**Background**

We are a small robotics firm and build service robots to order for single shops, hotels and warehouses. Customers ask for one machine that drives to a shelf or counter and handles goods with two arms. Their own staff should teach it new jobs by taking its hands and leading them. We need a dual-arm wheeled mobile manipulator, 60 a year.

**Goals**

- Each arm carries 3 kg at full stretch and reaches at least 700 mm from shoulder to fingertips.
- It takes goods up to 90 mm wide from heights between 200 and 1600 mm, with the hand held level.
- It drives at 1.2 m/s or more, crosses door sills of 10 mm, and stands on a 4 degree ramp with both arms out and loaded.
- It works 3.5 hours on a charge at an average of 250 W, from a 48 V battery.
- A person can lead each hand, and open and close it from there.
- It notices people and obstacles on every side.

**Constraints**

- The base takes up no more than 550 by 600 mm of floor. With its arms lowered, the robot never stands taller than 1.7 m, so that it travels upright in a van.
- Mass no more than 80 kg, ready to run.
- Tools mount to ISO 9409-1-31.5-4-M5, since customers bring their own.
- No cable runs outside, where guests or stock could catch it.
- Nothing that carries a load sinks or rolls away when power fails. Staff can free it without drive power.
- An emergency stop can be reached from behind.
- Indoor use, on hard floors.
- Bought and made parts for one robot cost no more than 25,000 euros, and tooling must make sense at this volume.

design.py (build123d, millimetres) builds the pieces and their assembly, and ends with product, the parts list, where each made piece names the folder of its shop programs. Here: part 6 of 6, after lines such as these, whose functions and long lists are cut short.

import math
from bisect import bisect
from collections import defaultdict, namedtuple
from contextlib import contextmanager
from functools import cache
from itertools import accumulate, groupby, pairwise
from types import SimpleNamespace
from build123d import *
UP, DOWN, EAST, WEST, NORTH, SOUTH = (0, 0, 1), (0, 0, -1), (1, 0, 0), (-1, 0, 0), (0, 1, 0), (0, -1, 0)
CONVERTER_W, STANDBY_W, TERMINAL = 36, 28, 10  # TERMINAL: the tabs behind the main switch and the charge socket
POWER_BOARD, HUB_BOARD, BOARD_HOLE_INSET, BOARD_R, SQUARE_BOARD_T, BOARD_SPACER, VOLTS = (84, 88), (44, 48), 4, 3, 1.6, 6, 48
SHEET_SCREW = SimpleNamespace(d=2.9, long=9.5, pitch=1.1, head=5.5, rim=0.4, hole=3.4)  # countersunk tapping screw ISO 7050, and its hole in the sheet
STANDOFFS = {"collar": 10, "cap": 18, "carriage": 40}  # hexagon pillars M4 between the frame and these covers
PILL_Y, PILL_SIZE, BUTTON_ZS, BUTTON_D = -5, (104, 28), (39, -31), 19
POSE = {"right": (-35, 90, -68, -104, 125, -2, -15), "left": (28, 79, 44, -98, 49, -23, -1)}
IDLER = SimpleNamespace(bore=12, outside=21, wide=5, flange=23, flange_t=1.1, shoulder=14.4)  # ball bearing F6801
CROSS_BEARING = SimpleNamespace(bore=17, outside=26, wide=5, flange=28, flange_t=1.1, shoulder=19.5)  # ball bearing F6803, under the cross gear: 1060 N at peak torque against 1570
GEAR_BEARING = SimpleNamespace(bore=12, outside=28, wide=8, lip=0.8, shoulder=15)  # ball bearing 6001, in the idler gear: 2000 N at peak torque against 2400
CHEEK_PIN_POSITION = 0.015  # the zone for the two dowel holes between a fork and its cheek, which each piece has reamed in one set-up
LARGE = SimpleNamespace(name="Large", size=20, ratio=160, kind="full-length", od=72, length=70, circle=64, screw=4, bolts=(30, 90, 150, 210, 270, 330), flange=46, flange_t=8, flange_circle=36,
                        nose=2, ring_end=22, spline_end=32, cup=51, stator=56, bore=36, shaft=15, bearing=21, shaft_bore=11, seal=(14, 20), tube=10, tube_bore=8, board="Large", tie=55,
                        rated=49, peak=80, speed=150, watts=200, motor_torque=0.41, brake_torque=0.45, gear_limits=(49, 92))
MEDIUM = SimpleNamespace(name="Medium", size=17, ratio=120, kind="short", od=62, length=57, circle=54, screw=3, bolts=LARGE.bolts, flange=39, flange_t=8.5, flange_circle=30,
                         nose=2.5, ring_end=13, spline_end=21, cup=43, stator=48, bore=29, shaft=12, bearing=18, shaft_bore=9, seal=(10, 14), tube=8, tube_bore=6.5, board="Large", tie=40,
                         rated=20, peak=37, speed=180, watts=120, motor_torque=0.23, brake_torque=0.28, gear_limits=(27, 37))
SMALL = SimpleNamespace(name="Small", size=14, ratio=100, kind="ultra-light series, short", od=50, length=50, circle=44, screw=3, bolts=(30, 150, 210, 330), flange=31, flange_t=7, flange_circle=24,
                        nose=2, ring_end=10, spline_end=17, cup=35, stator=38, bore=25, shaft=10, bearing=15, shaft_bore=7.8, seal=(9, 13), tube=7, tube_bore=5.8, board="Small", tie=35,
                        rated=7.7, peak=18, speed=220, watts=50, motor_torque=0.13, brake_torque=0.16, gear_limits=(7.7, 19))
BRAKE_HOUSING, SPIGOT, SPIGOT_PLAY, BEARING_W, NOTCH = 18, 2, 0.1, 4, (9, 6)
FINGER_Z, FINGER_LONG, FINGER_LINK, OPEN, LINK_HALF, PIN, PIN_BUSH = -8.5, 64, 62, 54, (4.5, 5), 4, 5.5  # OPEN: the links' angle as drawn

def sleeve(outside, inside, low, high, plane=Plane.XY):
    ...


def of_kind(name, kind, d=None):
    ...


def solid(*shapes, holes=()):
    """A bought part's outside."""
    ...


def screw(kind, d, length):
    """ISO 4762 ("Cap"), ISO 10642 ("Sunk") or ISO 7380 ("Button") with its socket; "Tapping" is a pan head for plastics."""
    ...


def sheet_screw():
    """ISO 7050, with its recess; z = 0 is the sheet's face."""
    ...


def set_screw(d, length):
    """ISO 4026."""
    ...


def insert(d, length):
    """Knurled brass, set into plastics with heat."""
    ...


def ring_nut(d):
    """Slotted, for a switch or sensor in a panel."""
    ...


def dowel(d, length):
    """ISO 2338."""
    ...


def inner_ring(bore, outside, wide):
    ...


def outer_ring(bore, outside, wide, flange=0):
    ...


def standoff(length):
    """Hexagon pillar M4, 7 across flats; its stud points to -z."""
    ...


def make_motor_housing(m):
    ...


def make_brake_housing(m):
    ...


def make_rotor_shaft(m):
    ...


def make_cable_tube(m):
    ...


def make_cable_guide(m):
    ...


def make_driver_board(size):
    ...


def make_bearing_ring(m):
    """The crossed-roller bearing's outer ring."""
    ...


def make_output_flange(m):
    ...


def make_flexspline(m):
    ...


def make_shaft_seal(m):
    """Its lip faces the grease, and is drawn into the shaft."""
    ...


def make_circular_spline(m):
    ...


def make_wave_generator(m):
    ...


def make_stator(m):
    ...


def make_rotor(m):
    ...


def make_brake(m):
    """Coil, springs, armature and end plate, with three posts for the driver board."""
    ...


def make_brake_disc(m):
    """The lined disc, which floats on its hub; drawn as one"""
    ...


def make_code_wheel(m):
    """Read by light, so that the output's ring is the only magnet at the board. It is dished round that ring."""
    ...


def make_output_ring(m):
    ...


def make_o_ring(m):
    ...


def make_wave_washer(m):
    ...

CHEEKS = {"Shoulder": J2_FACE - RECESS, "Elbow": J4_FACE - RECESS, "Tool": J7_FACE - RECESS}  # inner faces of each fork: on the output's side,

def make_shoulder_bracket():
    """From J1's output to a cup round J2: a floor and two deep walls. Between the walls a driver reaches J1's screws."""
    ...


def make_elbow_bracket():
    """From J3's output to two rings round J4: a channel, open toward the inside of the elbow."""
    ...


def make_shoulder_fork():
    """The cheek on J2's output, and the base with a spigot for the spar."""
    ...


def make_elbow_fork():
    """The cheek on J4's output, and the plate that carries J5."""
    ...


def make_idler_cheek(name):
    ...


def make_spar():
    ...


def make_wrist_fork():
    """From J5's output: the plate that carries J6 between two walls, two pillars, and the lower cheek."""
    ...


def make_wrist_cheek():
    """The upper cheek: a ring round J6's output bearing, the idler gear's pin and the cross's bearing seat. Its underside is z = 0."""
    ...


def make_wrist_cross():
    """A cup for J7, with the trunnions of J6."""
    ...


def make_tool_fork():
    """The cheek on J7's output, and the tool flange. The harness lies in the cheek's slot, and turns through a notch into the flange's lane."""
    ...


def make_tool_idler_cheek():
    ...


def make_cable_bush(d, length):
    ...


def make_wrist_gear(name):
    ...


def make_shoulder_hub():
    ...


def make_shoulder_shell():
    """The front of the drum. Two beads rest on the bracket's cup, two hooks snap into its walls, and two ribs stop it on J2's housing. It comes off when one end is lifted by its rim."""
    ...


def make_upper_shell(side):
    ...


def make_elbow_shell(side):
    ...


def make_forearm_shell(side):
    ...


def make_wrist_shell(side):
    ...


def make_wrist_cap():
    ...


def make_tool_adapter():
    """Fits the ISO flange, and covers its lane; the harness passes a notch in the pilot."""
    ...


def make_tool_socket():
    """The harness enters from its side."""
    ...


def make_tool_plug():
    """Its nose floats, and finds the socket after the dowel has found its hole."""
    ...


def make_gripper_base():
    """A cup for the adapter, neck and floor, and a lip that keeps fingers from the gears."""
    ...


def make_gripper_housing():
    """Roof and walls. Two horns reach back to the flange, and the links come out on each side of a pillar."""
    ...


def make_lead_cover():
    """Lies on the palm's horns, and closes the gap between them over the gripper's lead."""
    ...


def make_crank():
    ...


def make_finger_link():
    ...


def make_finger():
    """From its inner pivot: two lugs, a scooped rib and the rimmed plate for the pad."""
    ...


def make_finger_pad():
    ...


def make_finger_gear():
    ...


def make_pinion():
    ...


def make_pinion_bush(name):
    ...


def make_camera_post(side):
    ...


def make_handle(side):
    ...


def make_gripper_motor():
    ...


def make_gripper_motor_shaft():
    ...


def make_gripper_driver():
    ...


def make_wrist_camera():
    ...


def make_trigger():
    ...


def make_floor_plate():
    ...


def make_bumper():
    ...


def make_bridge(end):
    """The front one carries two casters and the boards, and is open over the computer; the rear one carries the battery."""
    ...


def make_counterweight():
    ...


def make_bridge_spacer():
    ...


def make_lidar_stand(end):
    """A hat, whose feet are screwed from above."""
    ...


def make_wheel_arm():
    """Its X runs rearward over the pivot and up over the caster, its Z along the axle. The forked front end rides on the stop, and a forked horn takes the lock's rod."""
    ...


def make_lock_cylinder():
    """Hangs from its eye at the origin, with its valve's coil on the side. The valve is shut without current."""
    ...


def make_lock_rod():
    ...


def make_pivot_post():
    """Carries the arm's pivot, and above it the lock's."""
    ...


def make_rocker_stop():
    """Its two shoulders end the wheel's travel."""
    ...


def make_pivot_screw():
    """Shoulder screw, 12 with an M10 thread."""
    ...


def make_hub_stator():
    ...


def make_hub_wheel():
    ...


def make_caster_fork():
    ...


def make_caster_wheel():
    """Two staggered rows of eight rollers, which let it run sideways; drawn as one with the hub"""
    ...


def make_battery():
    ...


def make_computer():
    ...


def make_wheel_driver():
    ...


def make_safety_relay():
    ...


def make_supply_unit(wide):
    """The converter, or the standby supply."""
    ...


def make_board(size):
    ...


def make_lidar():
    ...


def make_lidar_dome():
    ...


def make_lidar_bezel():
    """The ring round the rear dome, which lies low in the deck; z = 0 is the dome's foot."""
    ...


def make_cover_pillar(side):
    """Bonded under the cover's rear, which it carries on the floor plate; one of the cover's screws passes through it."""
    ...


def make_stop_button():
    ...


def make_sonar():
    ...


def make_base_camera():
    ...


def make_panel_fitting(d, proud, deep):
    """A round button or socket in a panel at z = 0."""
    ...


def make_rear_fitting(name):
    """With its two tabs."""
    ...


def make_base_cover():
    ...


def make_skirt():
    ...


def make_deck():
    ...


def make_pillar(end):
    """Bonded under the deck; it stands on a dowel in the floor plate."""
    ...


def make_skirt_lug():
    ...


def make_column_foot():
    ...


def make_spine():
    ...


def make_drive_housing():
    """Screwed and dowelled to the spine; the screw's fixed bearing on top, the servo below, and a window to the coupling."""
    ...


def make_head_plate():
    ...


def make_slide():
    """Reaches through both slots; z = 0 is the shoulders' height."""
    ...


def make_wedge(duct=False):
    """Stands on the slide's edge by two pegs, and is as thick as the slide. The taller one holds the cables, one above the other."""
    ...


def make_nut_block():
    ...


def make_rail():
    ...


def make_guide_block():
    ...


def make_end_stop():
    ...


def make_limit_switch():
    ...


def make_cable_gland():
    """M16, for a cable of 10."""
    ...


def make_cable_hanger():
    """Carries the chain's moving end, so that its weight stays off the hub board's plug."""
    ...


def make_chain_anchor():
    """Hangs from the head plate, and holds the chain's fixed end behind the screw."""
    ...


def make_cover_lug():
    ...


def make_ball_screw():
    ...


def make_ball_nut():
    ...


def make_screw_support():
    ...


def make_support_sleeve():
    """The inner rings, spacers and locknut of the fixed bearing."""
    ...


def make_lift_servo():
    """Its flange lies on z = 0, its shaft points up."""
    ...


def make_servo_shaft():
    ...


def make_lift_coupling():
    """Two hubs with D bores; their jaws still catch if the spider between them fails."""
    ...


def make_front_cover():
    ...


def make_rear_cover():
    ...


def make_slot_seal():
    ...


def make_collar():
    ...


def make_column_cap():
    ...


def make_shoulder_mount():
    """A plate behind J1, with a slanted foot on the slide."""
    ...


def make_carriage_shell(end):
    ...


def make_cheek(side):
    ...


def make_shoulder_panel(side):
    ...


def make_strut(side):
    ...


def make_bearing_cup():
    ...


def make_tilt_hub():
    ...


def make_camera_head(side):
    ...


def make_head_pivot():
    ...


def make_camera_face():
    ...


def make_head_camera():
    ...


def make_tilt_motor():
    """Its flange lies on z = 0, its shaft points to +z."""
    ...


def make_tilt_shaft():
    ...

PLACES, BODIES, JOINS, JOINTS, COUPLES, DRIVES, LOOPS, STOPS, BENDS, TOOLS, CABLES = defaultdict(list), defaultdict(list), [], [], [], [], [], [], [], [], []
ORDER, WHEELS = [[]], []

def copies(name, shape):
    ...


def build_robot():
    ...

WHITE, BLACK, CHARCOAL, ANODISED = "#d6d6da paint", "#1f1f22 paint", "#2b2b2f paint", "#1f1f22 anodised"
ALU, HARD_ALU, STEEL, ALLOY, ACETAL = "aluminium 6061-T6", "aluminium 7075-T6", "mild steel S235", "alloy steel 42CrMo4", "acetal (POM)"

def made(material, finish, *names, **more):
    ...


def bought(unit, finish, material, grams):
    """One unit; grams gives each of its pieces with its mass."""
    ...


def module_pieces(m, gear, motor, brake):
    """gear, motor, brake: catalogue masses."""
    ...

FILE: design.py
def fasteners():
    """Every screw in metal gets medium thread locker."""
    standards = {"Cap": "ISO4762", "Sunk": "ISO10642", "White": "ISO10642", "Button": "ISO7380", "Set": "ISO4026", "Tapping": "TAPPING", "Dowel": "ISO2338", "Insert": "INSERT"}
    painted = {"White": {"finish": WHITE}}
    return {name: {"bought": f"{standards[words[0]]} {words[-1]}", **painted.get(words[0], {})} for name in PLACES if (words := name.split())[0] in standards}


def cheek_pin_tolerances():
    names = ["Wrist fork", "Wrist cheek", *(f"{hinge} {piece}" for hinge in CHEEKS for piece in ("fork", "idler cheek"))]
    return {name: {"features": [{"at": tuple(Vector(b.at) + Vector(b.along) * b.depth / 2), "position": CHEEK_PIN_POSITION} for b in of_kind(name, "reamed")[-2:]]} for name in names}


def pieces():
    halves = lambda *links: [f"{link} {half} shell" for link in links for half in ("outer", "inner")]
    hands = lambda name: (f"Left {name}", f"Right {name}")
    ends = lambda name: (f"Front {name}", f"Rear {name}")
    return {
        **made(STEEL, "black paint", "Floor plate", "Counterweight", "Rear bridge", *ends("lidar stand")), **made("rubber NBR", "black rubber", "Bumper"), **made("rubber EPDM", "black rubber", "Slot seal"),
        **made(ALU, "aluminium", "Front bridge", "Bridge spacer", "Wheel arm", "Pivot post", "Column foot", "Drive housing", "End stop", "Nut block", "Shoulder mount", "Spar", "Head pivot", "Bearing cup", "Tilt hub"),
        **made(ALU, ANODISED, "Slide", "Head plate"), **made("aluminium 6063-T6", ANODISED, "Spine"), **made("steel C45", "zinc steel", "Rocker stop"),
        **made("ABS", WHITE, "Base cover"), **made("ABS", CHARCOAL, "Skirt"), **made("ABS", BLACK, "Deck"),
        **made("aluminium 5052-H32", BLACK, "Front cover"), **made("aluminium 5052-H32", WHITE, "Rear cover"),
        **made("ABS", WHITE, "Collar", "Column cap", *hands("cheek"), *hands("strut"), *halves("Upper arm", "Elbow", "Forearm", "Wrist")),
        **made("ABS", BLACK, *ends("carriage shell")), **made("ABS", "grey plastic", *ends("pillar")),
        **made("PA12", BLACK, "Shoulder hub", "Shoulder shell", "Wrist cap", "Handle", "Handle lid", "Camera post", "Camera post front", "Lidar bezel", "Camera face", "Lead cover"),
        **made("PA12", WHITE, "Camera head", "Camera chin"), **made("PA12", "#4a4a50 paint", *hands("shoulder panel")),
        **made("PA12", "grey plastic", "Cable hanger", "Chain anchor", "Skirt lug", "Cover lug", *hands("cover pillar")), **made("PA12", "black plastic", "Cable duct", "Slot plough"),
        **made(HARD_ALU, "aluminium", "Elbow bracket", "Elbow fork", "Elbow idler cheek"),
        **made(HARD_ALU, ANODISED, "Shoulder bracket", "Shoulder fork", "Shoulder idler cheek", "Wrist fork", "Wrist cheek", "Wrist cross", "Tool fork", "Tool idler cheek", "Tool adapter", "Gripper base", "Gripper housing", "Crank", "Finger link", "Finger"),
        **made(ALLOY, "steel", "Drive gear", "Idler gear", "Cross gear"), **made(ALLOY, "blackened steel", "Finger gear", "Pinion"), **made("silicone", "dark grey rubber", "Finger pad"),
        **made("FR4", "green", "Large driver board", "Small driver board", "Power board", "Hub board"),
        **module_pieces(LARGE, 600, 200, 85), **module_pieces(MEDIUM, 420, 120, 85), **module_pieces(SMALL, 230, 58, 50), **fasteners(),
        **bought("flanged ball bearing F6801-2RS, 12 x 21 x 5", "steel", "steel", {"Idler bearing inner ring": 2.5, "Idler bearing outer ring": 4.5}),
        **bought("flanged ball bearing F6803-2RS, 17 x 26 x 5", "steel", "steel", {"Cross bearing inner ring": 3.5, "Cross bearing outer ring": 5.5}),
        "Gear bearing inner ring": {"bought": "BEARING 6001"}, "Gear bearing outer ring": {"bought": "BEARING 6001"},
        "Head bearing inner ring": {"bought": "BEARING 6000"}, "Head bearing outer ring": {"bought": "BEARING 6000"}, "Cable gland": {"bought": "GLAND M16"},
        **bought("hub motor 150 mm, 48 V 150 W, 6 Nm, with encoder and parking brake", "black rubber", "steel", {"Hub motor stator": 1700, "Hub motor wheel": 1600}),
        **bought("rigid caster with double omni wheel 100 x 38, 60 kg", "grey plastic", "aluminium", {"Caster fork": 150, "Caster wheel": 390}),
        **bought("hydraulic locking damper, stroke 24, 1500 N, with solenoid valve 48 V 2 W, locked without current", "blackened steel", "steel", {"Rocker lock": 150, "Rocker lock rod": 22}),
        **bought("plain bush 12 x 14 x 18", "bronze", "bronze", {"Pivot bush": 6}),
        **bought("shoulder screw 12, M10", "blackened steel", "steel", {"Pivot screw": 42}),
        **bought(f"countersunk tapping screw ISO 7050 ST{SHEET_SCREW.d} x {SHEET_SCREW.long}", "zinc steel", "steel", {"Sheet screw": 0.4}),
        **bought("plain bush 4 x 5.5 x 10", "bronze", "bronze", {"Link bush": 0.8}),
        **bought("slotted ring nut M16x1", "steel", "brass", {"Ring nut M16": 2.5}), **bought("slotted ring nut M22x1", "steel", "brass", {"Ring nut M22": 3.5}),
        **{name: piece for n in STANDOFFS.values() for name, piece in bought(f"hexagon standoff M4 x {n}, male and female", "zinc steel", "steel", {f"Standoff M4x{n}": round(0.33 * n)}).items()},
        **bought("spacer 3.2 x 6 x 6", "white plastic", "PA6", {"Board spacer": 0.2}),
        **{name: {"bought": f"nylon {name.lower().replace('x', ' x ')}", "finish": "black plastic", "material": "PA6", "grams": 0.3} for name in PLACES if name.startswith("Cable bush")},
        **bought("lithium battery 48 V 24 Ah, with protection board, thermistor and 40 A fuse", "#30343c plastic", "ABS", {"Battery": 7600}),
        **bought("robot computer 12 V 60 W, with fan, CAN, Ethernet, USB and coax camera inputs", "dark grey paint", "aluminium", {"Computer": 1500}),
        **bought("two-axis hub motor driver 48 V, 2 x 15 A, CAN, with brake and valve outputs, release input and braking resistor", ANODISED, "aluminium", {"Wheel driver": 260}),
        **bought("DC converter 48 V to 12 V 150 W", "aluminium", "aluminium", {"Converter": 200}),
        **bought("standby supply 48 V 1.5 A, with its own 12 Wh cell, charger, protection and thermistor", "aluminium", "aluminium", {"Standby supply": 130}),
        "Lidar": bought("dome lidar 12 V 7 W", "black paint", "aluminium", {"Lidar": 235})["Lidar"], **bought("dome lidar 12 V 7 W", "#1fb5cf plastic", "glass", {"Lidar dome": 30}),
        **bought("emergency stop button 22 mm, two break contacts 60 V 2 A", "#2b2b2f plastic", "PA6", {"Stop button": 45}), **bought("paired ultrasonic sensor 12 V 0.2 W", "#38383c plastic", "ABS", {"Sonar": 14}),
        **bought("depth camera 5 V 2 W, USB", "black plastic", "aluminium", {"Base camera": 45}), **bought("stereo camera with colour lens 12 V 3 W, on one coax", "black plastic", "aluminium", {"Head camera": 95}),
        **bought("wrist depth camera 12 V 2 W, on one coax", "black plastic", "aluminium", {"Wrist camera": 42}), **bought("sealed trigger switch 12 V 0.1 A", "black plastic", "PA6", {"Trigger": 4}),
        **bought("charge socket 22 mm, 60 V 15 A", "black plastic", "PA6", {"Charge socket": 18}), **bought("main switch 22 mm, 60 V 10 A", "steel", "steel", {"Main switch": 24}),
        **bought("push button 16 mm, 60 V 2 A", "#77777c plastic", "PC", {"Panel button": 8}), **bought("two-wire inductive limit switch 12 V 0.1 W, range 4 mm on steel", "yellow plastic", "PA6", {"Limit switch": 12}),
        **bought("linear guide, size 15", "steel", "steel", {"Rail": 1200, "Guide block": 150}),
        **bought("ball screw 16 x 10 with flanged nut", "steel", "steel", {"Ball screw": 1620, "Ball nut": 230}),
        **bought("fixed bearing unit FK12, paired angular-contact bearings", "blackened steel", "steel", {"Screw support": 210, "Screw support sleeve": 50}),
        **bought("servo motor 60 mm, 48 V 400 W, 1.27 Nm, with brake, multi-turn encoder, and CAN driver with release input and dynamic braking", "black paint", "steel", {"Lift servo": 1650, "Lift servo shaft": 55}),
        **bought("backlash-free jaw coupling 30 x 35, 12 Nm, D bores 10 and 14", "aluminium", "aluminium", {"Lift coupling": 50}),
        **bought("two-channel safety relay 48 V 4 W, one instant output and two that open after 0.5 s, on a screw-down foot", "yellow plastic", "PC", {"Safety relay": 240}),
        **bought("servo actuator 35 mm, 12 V 10 W, 1 Nm, CAN", "black paint", "aluminium", {"Tilt motor": 70, "Tilt motor shaft": 10}),
        **bought("brushless gear motor 22 mm, 24 V 9 W, high-torque planetary 231:1, 2.2 Nm and 3.3 Nm peak, with Hall sensors and brake", "steel", "steel", {"Gripper motor": 165, "Gripper motor shaft": 4}),
        **bought("servo driver for a 48 V supply, 1 A, CAN, with brake output, release input and switch input", "black plastic", "FR4", {"Gripper driver": 6}),
        **bought("blind-mate tool connector 12 mm: five contacts 60 V 3 A and one coax", "black plastic", "PBT-GF30", {"Tool socket": 3, "Tool plug": 2}),
        **bought("plain bush 10 x 12 x 2.5", "bronze", "bronze", {"Floor bush": 0.7}), **bought("plain bush 10 x 12 x 4", "bronze", "bronze", {"Roof bush": 1.2}),
    }


if __name__ == "__main__":
    build_robot()
    assembly = Compound(children=[
        *copies("Floor plate", make_floor_plate()),  # Floor plate
        *copies("Bumper", make_bumper()),  # Bumper
        *copies("Pivot post", make_pivot_post()),  # Pivot post
        *copies("Cap screw M6x20", screw("Cap", 6, 20)),  # Cap screw M6x20
        *copies("Wheel arm", make_wheel_arm()),  # Wheel arm

        *copies("Pivot bush", solid(sleeve(14.03, 12.05, 0, 18))),  # Pivot bush
        *copies("Hub motor stator", make_hub_stator()),  # Hub motor stator
        *copies("Hub motor wheel", make_hub_wheel()),  # Hub motor wheel
        *copies("Cap screw M5x25", screw("Cap", 5, 25)),  # Cap screw M5x25
        *copies("Rocker lock", make_lock_cylinder()),  # Rocker lock
        *copies("Rocker lock rod", make_lock_rod()),  # Rocker lock rod
        *copies("Dowel 6x18", dowel(6, 18)),  # Dowel 6x18
        *copies("Cap screw M6x25", screw("Cap", 6, 25)),  # Cap screw M6x25
        *copies("Caster fork", make_caster_fork()),  # Caster fork
        *copies("Caster wheel", make_caster_wheel()),  # Caster wheel
        *copies("Sunk screw M6x18", screw("Sunk", 6, 18)),  # Sunk screw M6x18
        *copies("Sunk screw M6x20", screw("Sunk", 6, 20)),  # Sunk screw M6x20
        *copies("Sunk screw M6x25", screw("Sunk", 6, 25)),  # Sunk screw M6x25
        *copies("Pivot screw", make_pivot_screw()),  # Pivot screw
        *copies("Rocker stop", make_rocker_stop()),  # Rocker stop
        *copies("Converter", make_supply_unit(CONVERTER_W)),  # Converter
        *copies("Standby supply", make_supply_unit(STANDBY_W)),  # Standby supply
        *copies("Cap screw M4x10", screw("Cap", 4, 10)),  # Cap screw M4x10
        *copies("Safety relay", make_safety_relay()),  # Safety relay
        *copies("Bridge spacer", make_bridge_spacer()),  # Bridge spacer
        *copies("Front bridge", make_bridge("front")),  # Front bridge
        *copies("Computer", make_computer()),  # Computer
        *copies("Wheel driver", make_wheel_driver()),  # Wheel driver
        *copies("Board spacer", solid(sleeve(6, 3.2, 0, BOARD_SPACER))),  # Board spacer
        *copies("Power board", make_board(POWER_BOARD)),  # Power board
        *copies("Cap screw M3x12", screw("Cap", 3, 12)),  # Cap screw M3x12
        *copies("Front lidar stand", make_lidar_stand("front")),  # Front lidar stand
        *copies("Lidar", make_lidar()),  # Lidar
        *copies("Lidar dome", make_lidar_dome()),  # Lidar dome
        *copies("Button screw M3x6", screw("Button", 3, 6)),  # Button screw M3x6
        *copies("Button screw M4x8", screw("Button", 4, 8)),  # Button screw M4x8
        *copies("Sunk screw M6x55", screw("Sunk", 6, 55)),  # Sunk screw M6x55
        *copies("Counterweight", make_counterweight()),  # Counterweight
        *copies("Rear bridge", make_bridge("rear")),  # Rear bridge
        *copies("Battery", make_battery()),  # Battery
        *copies("Rear lidar stand", make_lidar_stand("rear")),  # Rear lidar stand
        *copies("Dowel 6x20", dowel(6, 20)),  # Dowel 6x20
        *copies("Dowel 5x16", dowel(5, 16)),  # Dowel 5x16
        *copies("Spine", make_spine()),  # Spine
        *copies("Column foot", make_column_foot()),  # Column foot
        *copies("Cap screw M8x30", screw("Cap", 8, 30)),  # Cap screw M8x30
        *copies("Rail", make_rail()),  # Rail
        *copies("Cap screw M4x16", screw("Cap", 4, 16)),  # Cap screw M4x16
        *copies("Guide block", make_guide_block()),  # Guide block
        *copies("End stop", make_end_stop()),  # End stop
        *copies("Limit switch", make_limit_switch()),  # Limit switch
        *copies("Cap screw M5x45", screw("Cap", 5, 45)),  # Cap screw M5x45
        *copies("Drive housing", make_drive_housing()),  # Drive housing
        *copies("Screw support", make_screw_support()),  # Screw support
        *copies("Screw support sleeve", make_support_sleeve()),  # Screw support sleeve
        *copies("Ball screw", make_ball_screw()),  # Ball screw
        *copies("Ball nut", make_ball_nut()),  # Ball nut
        *copies("Lift coupling", make_lift_coupling()),  # Lift coupling
        *copies("Lift servo", make_lift_servo()),  # Lift servo
        *copies("Lift servo shaft", make_servo_shaft()),  # Lift servo shaft
        *copies("Cap screw M5x16", screw("Cap", 5, 16)),  # Cap screw M5x16
        *copies("Set screw M4x8", set_screw(4, 8)),  # Set screw M4x8
        *copies("Nut block", make_nut_block()),  # Nut block
        *copies("Cap screw M5x20", screw("Cap", 5, 20)),  # Cap screw M5x20
        *copies("Head plate", make_head_plate()),  # Head plate
        *copies("Head bearing inner ring", solid(sleeve(15.1, 10, 0, 8))),  # Head bearing inner ring
        *copies("Head bearing outer ring", solid(sleeve(26, 15.2, 0, 8))),  # Head bearing outer ring
        *copies("Cable gland", make_cable_gland()),  # Cable gland
        *copies("Chain anchor", make_chain_anchor()),  # Chain anchor
        *copies("Cap screw M3x10", screw("Cap", 3, 10)),  # Cap screw M3x10
        *copies("Collar", make_collar()),  # Collar
        *copies("Skirt", make_skirt()),  # Skirt
        *copies("Skirt lug", make_skirt_lug()),  # Skirt lug
        *copies("Sonar", make_sonar()),  # Sonar
        *copies("Ring nut M16", ring_nut(16)),  # Ring nut M16
        *copies("Base camera", make_base_camera()),  # Base camera
        *copies("Charge socket", make_rear_fitting("Charge socket")),  # Charge socket
        *copies("Ring nut M22", ring_nut(22)),  # Ring nut M22
        *copies("Main switch", make_rear_fitting("Main switch")),  # Main switch
        *copies("Tapping screw 4.2x22", screw("Tapping", 4.2, 22)),  # Tapping screw 4.2x22
        *copies("Base cover", make_base_cover()),  # Base cover
        *copies("Deck", make_deck()),  # Deck
        *copies("Front pillar", make_pillar("front")),  # Front pillar
        *copies("Rear pillar", make_pillar("rear")),  # Rear pillar
        *copies("Left cover pillar", make_cover_pillar("left")),  # Left cover pillar
        *copies("Right cover pillar", make_cover_pillar("right")),  # Right cover pillar
        *copies("Stop button", make_stop_button()),  # Stop button
        *copies("Cap screw M4x20", screw("Cap", 4, 20)),  # Cap screw M4x20
        *copies("Lidar bezel", make_lidar_bezel()),  # Lidar bezel
        *copies("Slide", make_slide()),  # Slide
        *copies("Cap screw M5x60", screw("Cap", 5, 60)),  # Cap screw M5x60
        *copies("Cable duct", make_wedge(duct=True)),  # Cable duct
        *copies("Slot plough", make_wedge()),  # Slot plough
        *copies("Hub board", make_board(HUB_BOARD)),  # Hub board
        *copies("Cable hanger", make_cable_hanger()),  # Cable hanger
        *copies("Column cap", make_column_cap()),  # Column cap
        *copies("Front cover", make_front_cover()),  # Front cover
        *copies("Slot seal", make_slot_seal()),  # Slot seal
        *copies("Cover lug", make_cover_lug()),  # Cover lug
        *copies("Insert M4x8", insert(4, 8)),  # Insert M4x8
        *copies("Cap screw M4x50", screw("Cap", 4, 50)),  # Cap screw M4x50
        *copies("Rear cover", make_rear_cover()),  # Rear cover
        *copies("Sheet screw", sheet_screw()),  # Sheet screw
        *copies("Tapping screw 2.9x9.5", screw("Tapping", 2.9, 9.5)),  # Tapping screw 2.9x9.5
        *copies("Shoulder mount", make_shoulder_mount()),  # Shoulder mount
        *copies("Large motor housing", make_motor_housing(LARGE)),  # Large motor housing
        *copies("Large rotor bearing inner ring", inner_ring(LARGE.shaft, LARGE.bearing, BEARING_W)),  # Large rotor bearing inner ring
        *copies("Large rotor bearing outer ring", outer_ring(LARGE.shaft, LARGE.bearing, BEARING_W)),  # Large rotor bearing outer ring
        *copies("Large stator", make_stator(LARGE)),  # Large stator
        *copies("Large rotor shaft", make_rotor_shaft(LARGE)),  # Large rotor shaft
        *copies("Large rotor", make_rotor(LARGE)),  # Large rotor
        *copies("Large wave washer", make_wave_washer(LARGE)),  # Large wave washer
        *copies("Large brake housing", make_brake_housing(LARGE)),  # Large brake housing
        *copies("Large O ring", make_o_ring(LARGE)),  # Large O ring
        *copies("Large bearing ring", make_bearing_ring(LARGE)),  # Large bearing ring
        *copies("Large circular spline", make_circular_spline(LARGE)),  # Large circular spline
        *copies("Large output flange", make_output_flange(LARGE)),  # Large output flange
        *copies("Large flexspline", make_flexspline(LARGE)),  # Large flexspline
        *copies("Large shaft seal", make_shaft_seal(LARGE)),  # Large shaft seal
        *copies("Large wave generator", make_wave_generator(LARGE)),  # Large wave generator
        *copies("Cap screw M4x55", screw("Cap", 4, 55)),  # Cap screw M4x55
        *copies("Large cable tube", make_cable_tube(LARGE)),  # Large cable tube
        *copies("Dowel 3x8", dowel(3, 8)),  # Dowel 3x8
        *copies("Large cable guide", make_cable_guide(LARGE)),  # Large cable guide
        *copies("Large brake", make_brake(LARGE)),  # Large brake
        *copies("Large brake disc", make_brake_disc(LARGE)),  # Large brake disc
        *copies("Large motor encoder ring", make_code_wheel(LARGE)),  # Large motor encoder ring
        *copies("Large output encoder ring", make_output_ring(LARGE)),  # Large output encoder ring
        *copies("Large driver board", make_driver_board("Large")),  # Large driver board
        *copies("Cap screw M2x16", screw("Cap", 2, 16)),  # Cap screw M2x16
        *copies("Sunk screw M4x14", screw("Sunk", 4, 14)),  # Sunk screw M4x14
        *copies("Front carriage shell", make_carriage_shell("front")),  # Front carriage shell
        *copies("Rear carriage shell", make_carriage_shell("rear")),  # Rear carriage shell
        *copies("Left cheek", make_cheek("left")),  # Left cheek
        *copies("Left shoulder panel", make_shoulder_panel("left")),  # Left shoulder panel
        *copies("Panel button", make_panel_fitting(BUTTON_D - 3, 2, 18)),  # Panel button
        *copies("Right cheek", make_cheek("right")),  # Right cheek
        *copies("Right shoulder panel", make_shoulder_panel("right")),  # Right shoulder panel
        *copies("Camera head", make_camera_head(1)),  # Camera head
        *copies("Camera chin", make_camera_head(-1)),  # Camera chin
        *copies("Head pivot", make_head_pivot()),  # Head pivot
        *copies("Cable bush 8x12", make_cable_bush(8, 12)),  # Cable bush 8x12
        *copies("Tilt motor", make_tilt_motor()),  # Tilt motor
        *copies("Tilt motor shaft", make_tilt_shaft()),  # Tilt motor shaft
        *copies("Tapping screw 2.2x6.5", screw("Tapping", 2.2, 6.5)),  # Tapping screw 2.2x6.5
        *copies("Camera face", make_camera_face()),  # Camera face
        *copies("Head camera", make_head_camera()),  # Head camera
        *copies("Right strut", make_strut("right")),  # Right strut
        *copies("Tilt hub", make_tilt_hub()),  # Tilt hub
        *copies("Left strut", make_strut("left")),  # Left strut
        *copies("Bearing cup", make_bearing_cup()),  # Bearing cup
        *copies("Idler bearing inner ring", inner_ring(IDLER.bore, IDLER.outside, IDLER.wide)),  # Idler bearing inner ring
        *copies("Idler bearing outer ring", outer_ring(IDLER.bore, IDLER.outside, IDLER.wide, IDLER.flange)),  # Idler bearing outer ring
        *copies("Tapping screw 2.9x6.5", screw("Tapping", 2.9, 6.5)),  # Tapping screw 2.9x6.5
        *copies("Standoff M4x10", standoff(10)),  # Standoff M4x10
        *copies("Standoff M4x18", standoff(18)),  # Standoff M4x18
        *copies("Standoff M4x40", standoff(40)),  # Standoff M4x40
        *copies("Shoulder bracket", make_shoulder_bracket()),  # Shoulder bracket
        *copies("Shoulder hub", make_shoulder_hub()),  # Shoulder hub
        *copies("Cable bush 20x9", make_cable_bush(20, 9)),  # Cable bush 20x9
        *copies("Sunk screw M4x12", screw("Sunk", 4, 12)),  # Sunk screw M4x12
        *copies("Shoulder shell", make_shoulder_shell()),  # Shoulder shell
        *copies("Shoulder fork", make_shoulder_fork()),  # Shoulder fork
        *copies("Cable bush 8x14", make_cable_bush(8, 14)),  # Cable bush 8x14
        *copies("Shoulder idler cheek", make_idler_cheek("Shoulder")),  # Shoulder idler cheek
        *copies("Sunk screw M4x10", screw("Sunk", 4, 10)),  # Sunk screw M4x10
        *copies("Spar", make_spar()),  # Spar
        *copies("Medium motor housing", make_motor_housing(MEDIUM)),  # Medium motor housing
        *copies("Medium rotor bearing inner ring", inner_ring(MEDIUM.shaft, MEDIUM.bearing, BEARING_W)),  # Medium rotor bearing inner ring
        *copies("Medium rotor bearing outer ring", outer_ring(MEDIUM.shaft, MEDIUM.bearing, BEARING_W)),  # Medium rotor bearing outer ring
        *copies("Medium stator", make_stator(MEDIUM)),  # Medium stator
        *copies("Medium rotor shaft", make_rotor_shaft(MEDIUM)),  # Medium rotor shaft
        *copies("Medium rotor", make_rotor(MEDIUM)),  # Medium rotor
        *copies("Medium wave washer", make_wave_washer(MEDIUM)),  # Medium wave washer
        *copies("Medium brake housing", make_brake_housing(MEDIUM)),  # Medium brake housing
        *copies("Medium O ring", make_o_ring(MEDIUM)),  # Medium O ring
        *copies("Medium bearing ring", make_bearing_ring(MEDIUM)),  # Medium bearing ring
        *copies("Medium circular spline", make_circular_spline(MEDIUM)),  # Medium circular spline
        *copies("Medium output flange", make_output_flange(MEDIUM)),  # Medium output flange
        *copies("Medium flexspline", make_flexspline(MEDIUM)),  # Medium flexspline
        *copies("Medium shaft seal", make_shaft_seal(MEDIUM)),  # Medium shaft seal
        *copies("Medium wave generator", make_wave_generator(MEDIUM)),  # Medium wave generator
        *copies("Cap screw M3x40", screw("Cap", 3, 40)),  # Cap screw M3x40
        *copies("Medium cable tube", make_cable_tube(MEDIUM)),  # Medium cable tube
        *copies("Medium cable guide", make_cable_guide(MEDIUM)),  # Medium cable guide
        *copies("Medium brake", make_brake(MEDIUM)),  # Medium brake
        *copies("Medium brake disc", make_brake_disc(MEDIUM)),  # Medium brake disc
        *copies("Medium motor encoder ring", make_code_wheel(MEDIUM)),  # Medium motor encoder ring
        *copies("Medium output encoder ring", make_output_ring(MEDIUM)),  # Medium output encoder ring
        *copies("Sunk screw M3x12", screw("Sunk", 3, 12)),  # Sunk screw M3x12
        *copies("Sunk screw M3x8", screw("Sunk", 3, 8)),  # Sunk screw M3x8
        *copies("Upper arm outer shell", make_upper_shell(1)),  # Upper arm outer shell
        *copies("Upper arm inner shell", make_upper_shell(-1)),  # Upper arm inner shell
        *copies("White screw M2.5x12", screw("Sunk", 2.5, 12)),  # White screw M2.5x12
        *copies("White screw M2.5x8", screw("Sunk", 2.5, 8)),  # White screw M2.5x8
        *copies("Elbow bracket", make_elbow_bracket()),  # Elbow bracket
        *copies("Cable bush 16x6", make_cable_bush(16, 6)),  # Cable bush 16x6
        *copies("Sunk screw M3x10", screw("Sunk", 3, 10)),  # Sunk screw M3x10
        *copies("Elbow outer shell", make_elbow_shell(1)),  # Elbow outer shell
        *copies("Elbow inner shell", make_elbow_shell(-1)),  # Elbow inner shell
        *copies("Insert M2.5x6", insert(2.5, 6)),  # Insert M2.5x6
        *copies("White screw M2.5x20", screw("Sunk", 2.5, 20)),  # White screw M2.5x20
        *copies("Elbow fork", make_elbow_fork()),  # Elbow fork
        *copies("Small motor housing", make_motor_housing(SMALL)),  # Small motor housing
        *copies("Small rotor bearing inner ring", inner_ring(SMALL.shaft, SMALL.bearing, BEARING_W)),  # Small rotor bearing inner ring
        *copies("Small rotor bearing outer ring", outer_ring(SMALL.shaft, SMALL.bearing, BEARING_W)),  # Small rotor bearing outer ring
        *copies("Small stator", make_stator(SMALL)),  # Small stator
        *copies("Small rotor shaft", make_rotor_shaft(SMALL)),  # Small rotor shaft
        *copies("Small rotor", make_rotor(SMALL)),  # Small rotor
        *copies("Small wave washer", make_wave_washer(SMALL)),  # Small wave washer
        *copies("Small brake housing", make_brake_housing(SMALL)),  # Small brake housing
        *copies("Small O ring", make_o_ring(SMALL)),  # Small O ring
        *copies("Small bearing ring", make_bearing_ring(SMALL)),  # Small bearing ring
        *copies("Small circular spline", make_circular_spline(SMALL)),  # Small circular spline
        *copies("Small output flange", make_output_flange(SMALL)),  # Small output flange
        *copies("Small flexspline", make_flexspline(SMALL)),  # Small flexspline
        *copies("Small shaft seal", make_shaft_seal(SMALL)),  # Small shaft seal
        *copies("Small wave generator", make_wave_generator(SMALL)),  # Small wave generator
        *copies("Cap screw M3x35", screw("Cap", 3, 35)),  # Cap screw M3x35
        *copies("Small cable tube", make_cable_tube(SMALL)),  # Small cable tube
        *copies("Small cable guide", make_cable_guide(SMALL)),  # Small cable guide
        *copies("Small brake", make_brake(SMALL)),  # Small brake
        *copies("Small brake disc", make_brake_disc(SMALL)),  # Small brake disc
        *copies("Small motor encoder ring", make_code_wheel(SMALL)),  # Small motor encoder ring
        *copies("Small output encoder ring", make_output_ring(SMALL)),  # Small output encoder ring
        *copies("Small driver board", make_driver_board("Small")),  # Small driver board
        *copies("Dowel 2x8", dowel(2, 8)),  # Dowel 2x8
        *copies("Elbow idler cheek", make_idler_cheek("Elbow")),  # Elbow idler cheek
        *copies("Forearm outer shell", make_forearm_shell(1)),  # Forearm outer shell
        *copies("Forearm inner shell", make_forearm_shell(-1)),  # Forearm inner shell
        *copies("Wrist fork", make_wrist_fork()),  # Wrist fork
        *copies("Wrist cross", make_wrist_cross()),  # Wrist cross
        *copies("Cable bush 8x5", make_cable_bush(8, 5)),  # Cable bush 8x5
        *copies("Wrist cheek", make_wrist_cheek()),  # Wrist cheek
        *copies("Cross bearing inner ring", inner_ring(CROSS_BEARING.bore, CROSS_BEARING.outside, CROSS_BEARING.wide)),  # Cross bearing inner ring
        *copies("Cross bearing outer ring", outer_ring(CROSS_BEARING.bore, CROSS_BEARING.outside, CROSS_BEARING.wide, CROSS_BEARING.flange)),  # Cross bearing outer ring
        *copies("Dowel 3x10", dowel(3, 10)),  # Dowel 3x10
        *copies("Drive gear", make_wrist_gear("Drive gear")),  # Drive gear
        *copies("Idler gear", make_wrist_gear("Idler gear")),  # Idler gear
        *copies("Gear bearing inner ring", solid(sleeve(17.1, GEAR_BEARING.bore, 0, GEAR_BEARING.wide))),  # Gear bearing inner ring
        *copies("Gear bearing outer ring", solid(sleeve(GEAR_BEARING.outside, 17.2, 0, GEAR_BEARING.wide))),  # Gear bearing outer ring
        *copies("Cross gear", make_wrist_gear("Cross gear")),  # Cross gear
        *copies("Tool fork", make_tool_fork()),  # Tool fork
        *copies("Tool idler cheek", make_tool_idler_cheek()),  # Tool idler cheek
        *copies("Wrist cap", make_wrist_cap()),  # Wrist cap
        *copies("Wrist outer shell", make_wrist_shell(1)),  # Wrist outer shell
        *copies("Wrist inner shell", make_wrist_shell(-1)),  # Wrist inner shell
        *copies("Tool adapter", make_tool_adapter()),  # Tool adapter
        *copies("Tool socket", make_tool_socket()),  # Tool socket
        *copies("Sunk screw M5x16", screw("Sunk", 5, 16)),  # Sunk screw M5x16
        *copies("Gripper base", make_gripper_base()),  # Gripper base
        *copies("Tool plug", make_tool_plug()),  # Tool plug
        *copies("Cable bush 6x3.5", make_cable_bush(6, 3.5)),  # Cable bush 6x3.5
        *copies("Floor bush", make_pinion_bush("Floor bush")),  # Floor bush
        *copies("Gripper motor", make_gripper_motor()),  # Gripper motor
        *copies("Gripper motor shaft", make_gripper_motor_shaft()),  # Gripper motor shaft
        *copies("Sunk screw M2x8", screw("Sunk", 2, 8)),  # Sunk screw M2x8
        *copies("Handle", make_handle(1)),  # Handle
        *copies("Handle lid", make_handle(-1)),  # Handle lid
        *copies("Insert M3x6", insert(3, 6)),  # Insert M3x6
        *copies("Gripper driver", make_gripper_driver()),  # Gripper driver
        *copies("Trigger", make_trigger()),  # Trigger
        *copies("Dowel 4x24", dowel(4, 24)),  # Dowel 4x24
        *copies("Pinion", make_pinion()),  # Pinion
        *copies("Crank", make_crank()),  # Crank
        *copies("Link bush", solid(sleeve(PIN_BUSH + 0.03, PIN + 0.05, 0, 2 * LINK_HALF[1]))),  # Link bush
        *copies("Finger gear", make_finger_gear()),  # Finger gear
        *copies("Dowel 2x12", dowel(2, 12)),  # Dowel 2x12
        *copies("Finger link", make_finger_link()),  # Finger link
        *copies("Finger", make_finger()),  # Finger
        *copies("Finger pad", make_finger_pad()),  # Finger pad
        *copies("Dowel 4x16", dowel(4, 16)),  # Dowel 4x16
        *copies("Gripper housing", make_gripper_housing()),  # Gripper housing
        *copies("Lead cover", make_lead_cover()),  # Lead cover
        *copies("Roof bush", make_pinion_bush("Roof bush")),  # Roof bush
        *copies("Camera post", make_camera_post(-1)),  # Camera post
        *copies("Camera post front", make_camera_post(1)),  # Camera post front
        *copies("Wrist camera", make_wrist_camera()),  # Wrist camera
    ])

    arms = lambda right, left: {f"{side} J{k + 1}": q for side, turns in (("right", right), ("left", left)) for k, q in enumerate(turns)}
    grip = lambda q: {f"{side} grip": q for side in POSE}
    product = {
        "name": "AgiBot G2 Air dual-arm mobile manipulator",
        "yearly": 60,
        "pieces": pieces(),
        "bodies": BODIES,
        "joins": JOINS,
        "joints": JOINTS,
        "stops": STOPS,
        "loops": LOOPS,
        "couples": COUPLES,
        "bends": BENDS,
        "drives": DRIVES,
        "tools": TOOLS,
        "tolerances": {**cheek_pin_tolerances(),
                       "together": [["Floor plate", "Column foot"], ["Spine", "Drive housing"], ["Slide", "Shoulder mount"], ["Wrist cross", "Cross gear"], ["Tool fork", "Tool adapter"]]},  # their dowel holes are finished through both pieces, screwed together
        "rolls": {"along": SOUTH, "wheels": WHEELS},
        # Supply: the battery gives 48 V through its own 40 A fuse to the power board; the charge socket goes to the battery's protection board.
        #   Logic rail, 48 V, behind a 5 A fuse and the main switch: the safety relay, the standby supply's charger, and the converter, whose 12 V 12 A feed the computer, and through it lidars, sonars, cameras and limit switches.
        #   Drive rail, 48 V, behind a 25 A fuse and two relays in series, precharged through 27 ohms. The computer reads the point between them, and will not start on a welded one.
        #     The stop button's two contacts go to the safety relay. Its instant output has every drive stop under control; 0.5 s later its two delayed outputs drop one relay each, and every brake closes.
        #     If power fails without warning, the friction brakes stop the joints, at less than the reducers' peak torque.
        #     Wheel driver: both hub motors with their encoders and brakes, one cable each, and the valves of the rocker locks.
        #     Lift servo: its own driver, brake and encoder; one cable with CAN.
        #     Trailing cable, 48 V 15 A with CAN, in its chain to the hub board: a branch to each arm, fused 10 A, on four contacts of 3 A and four cores of 0.2 mm2 a rail; 12 V 1 A and CAN for the tilt motor. The CAN trunk ends in 120 ohms on both boards.
        #   Standby line, 48 V 1.5 A from the standby supply's own cell, live after a stop and with a flat battery: through the power board and the trailing cable to the four panel buttons, which open brakes for as long as they are held.
        #     The upper button on each side frees that arm and its gripper, the lower left one the lift, the lower right one the wheels. The brakes open without a processor, and no motor gets power from it.
        #     The freed motors' windings are shorted, so that a loaded arm sinks at 15 degrees a second and the lift at 18 mm/s.
        #   The controller holds each arm to 7 A: its joints never work at their full torque and speed together.
        #   Each arm's harness runs from driver board to driver board through the hollow shafts to the tool socket, and from the gripper's plug to its driver, which works the motor and its brake and reads the trigger.
        #     J1 to J4 take up to 7.3 A on four contacts and cores a rail, which bear 10 A; J5 to J7 take up to 3.7 A on two, which bear 5 A; the tool socket takes 1 A on one.
        #   A driver board carries its joint's three-phase bridge with its shunts and their amplifiers, the brake's switch, the motor's optical encoder, and two magnetic ones for the output, opposite each other, whose mean cancels the ring's run-out and the brake's stray field.
        #   The stator's leads come to it through a channel in the housings.
        # The base's 90 W of heat leave with the air that comes in by the floor's windows and goes out by the gaps under the cover's edge and round the collar; the joints give theirs to the links' frames.
        "cables": CABLES,
        "order": ORDER[0],
        "show": [{"move": {"roll": 400, "camera tilt": 25}, "seconds": 1.2},
                 {"move": {"lift": -260, **arms((65, -40, -10, 40, -15, -15, 40), (-65, -25, 20, 35, 35, 30, 30))}, "seconds": 1.8},
                 {"move": grip(-36), "seconds": 0.7},
                 {"move": {"lift": 110, "roll": 0, "camera tilt": 5, **arms((35, -30, 0, 0, -10, -10, 35), (-35, -10, 10, -10, 20, 15, 25))}, "seconds": 2.5},
                 {"move": {"camera tilt": -15, **arms((45, -65, 5, 25, 0, -35, 50), (-50, -45, 5, 20, 30, 40, 45))}, "seconds": 1},
                 {"move": grip(0), "seconds": 0.7}],
        "spec": {"grams": 80000, "size": [None, None, 1469], "volts": VOLTS, "watts": 250, "run_hours": 3.5, "mates": [["Tool fork-1", "PCD 31.5"], ["Tool fork-2", "PCD 31.5"]]},
    }
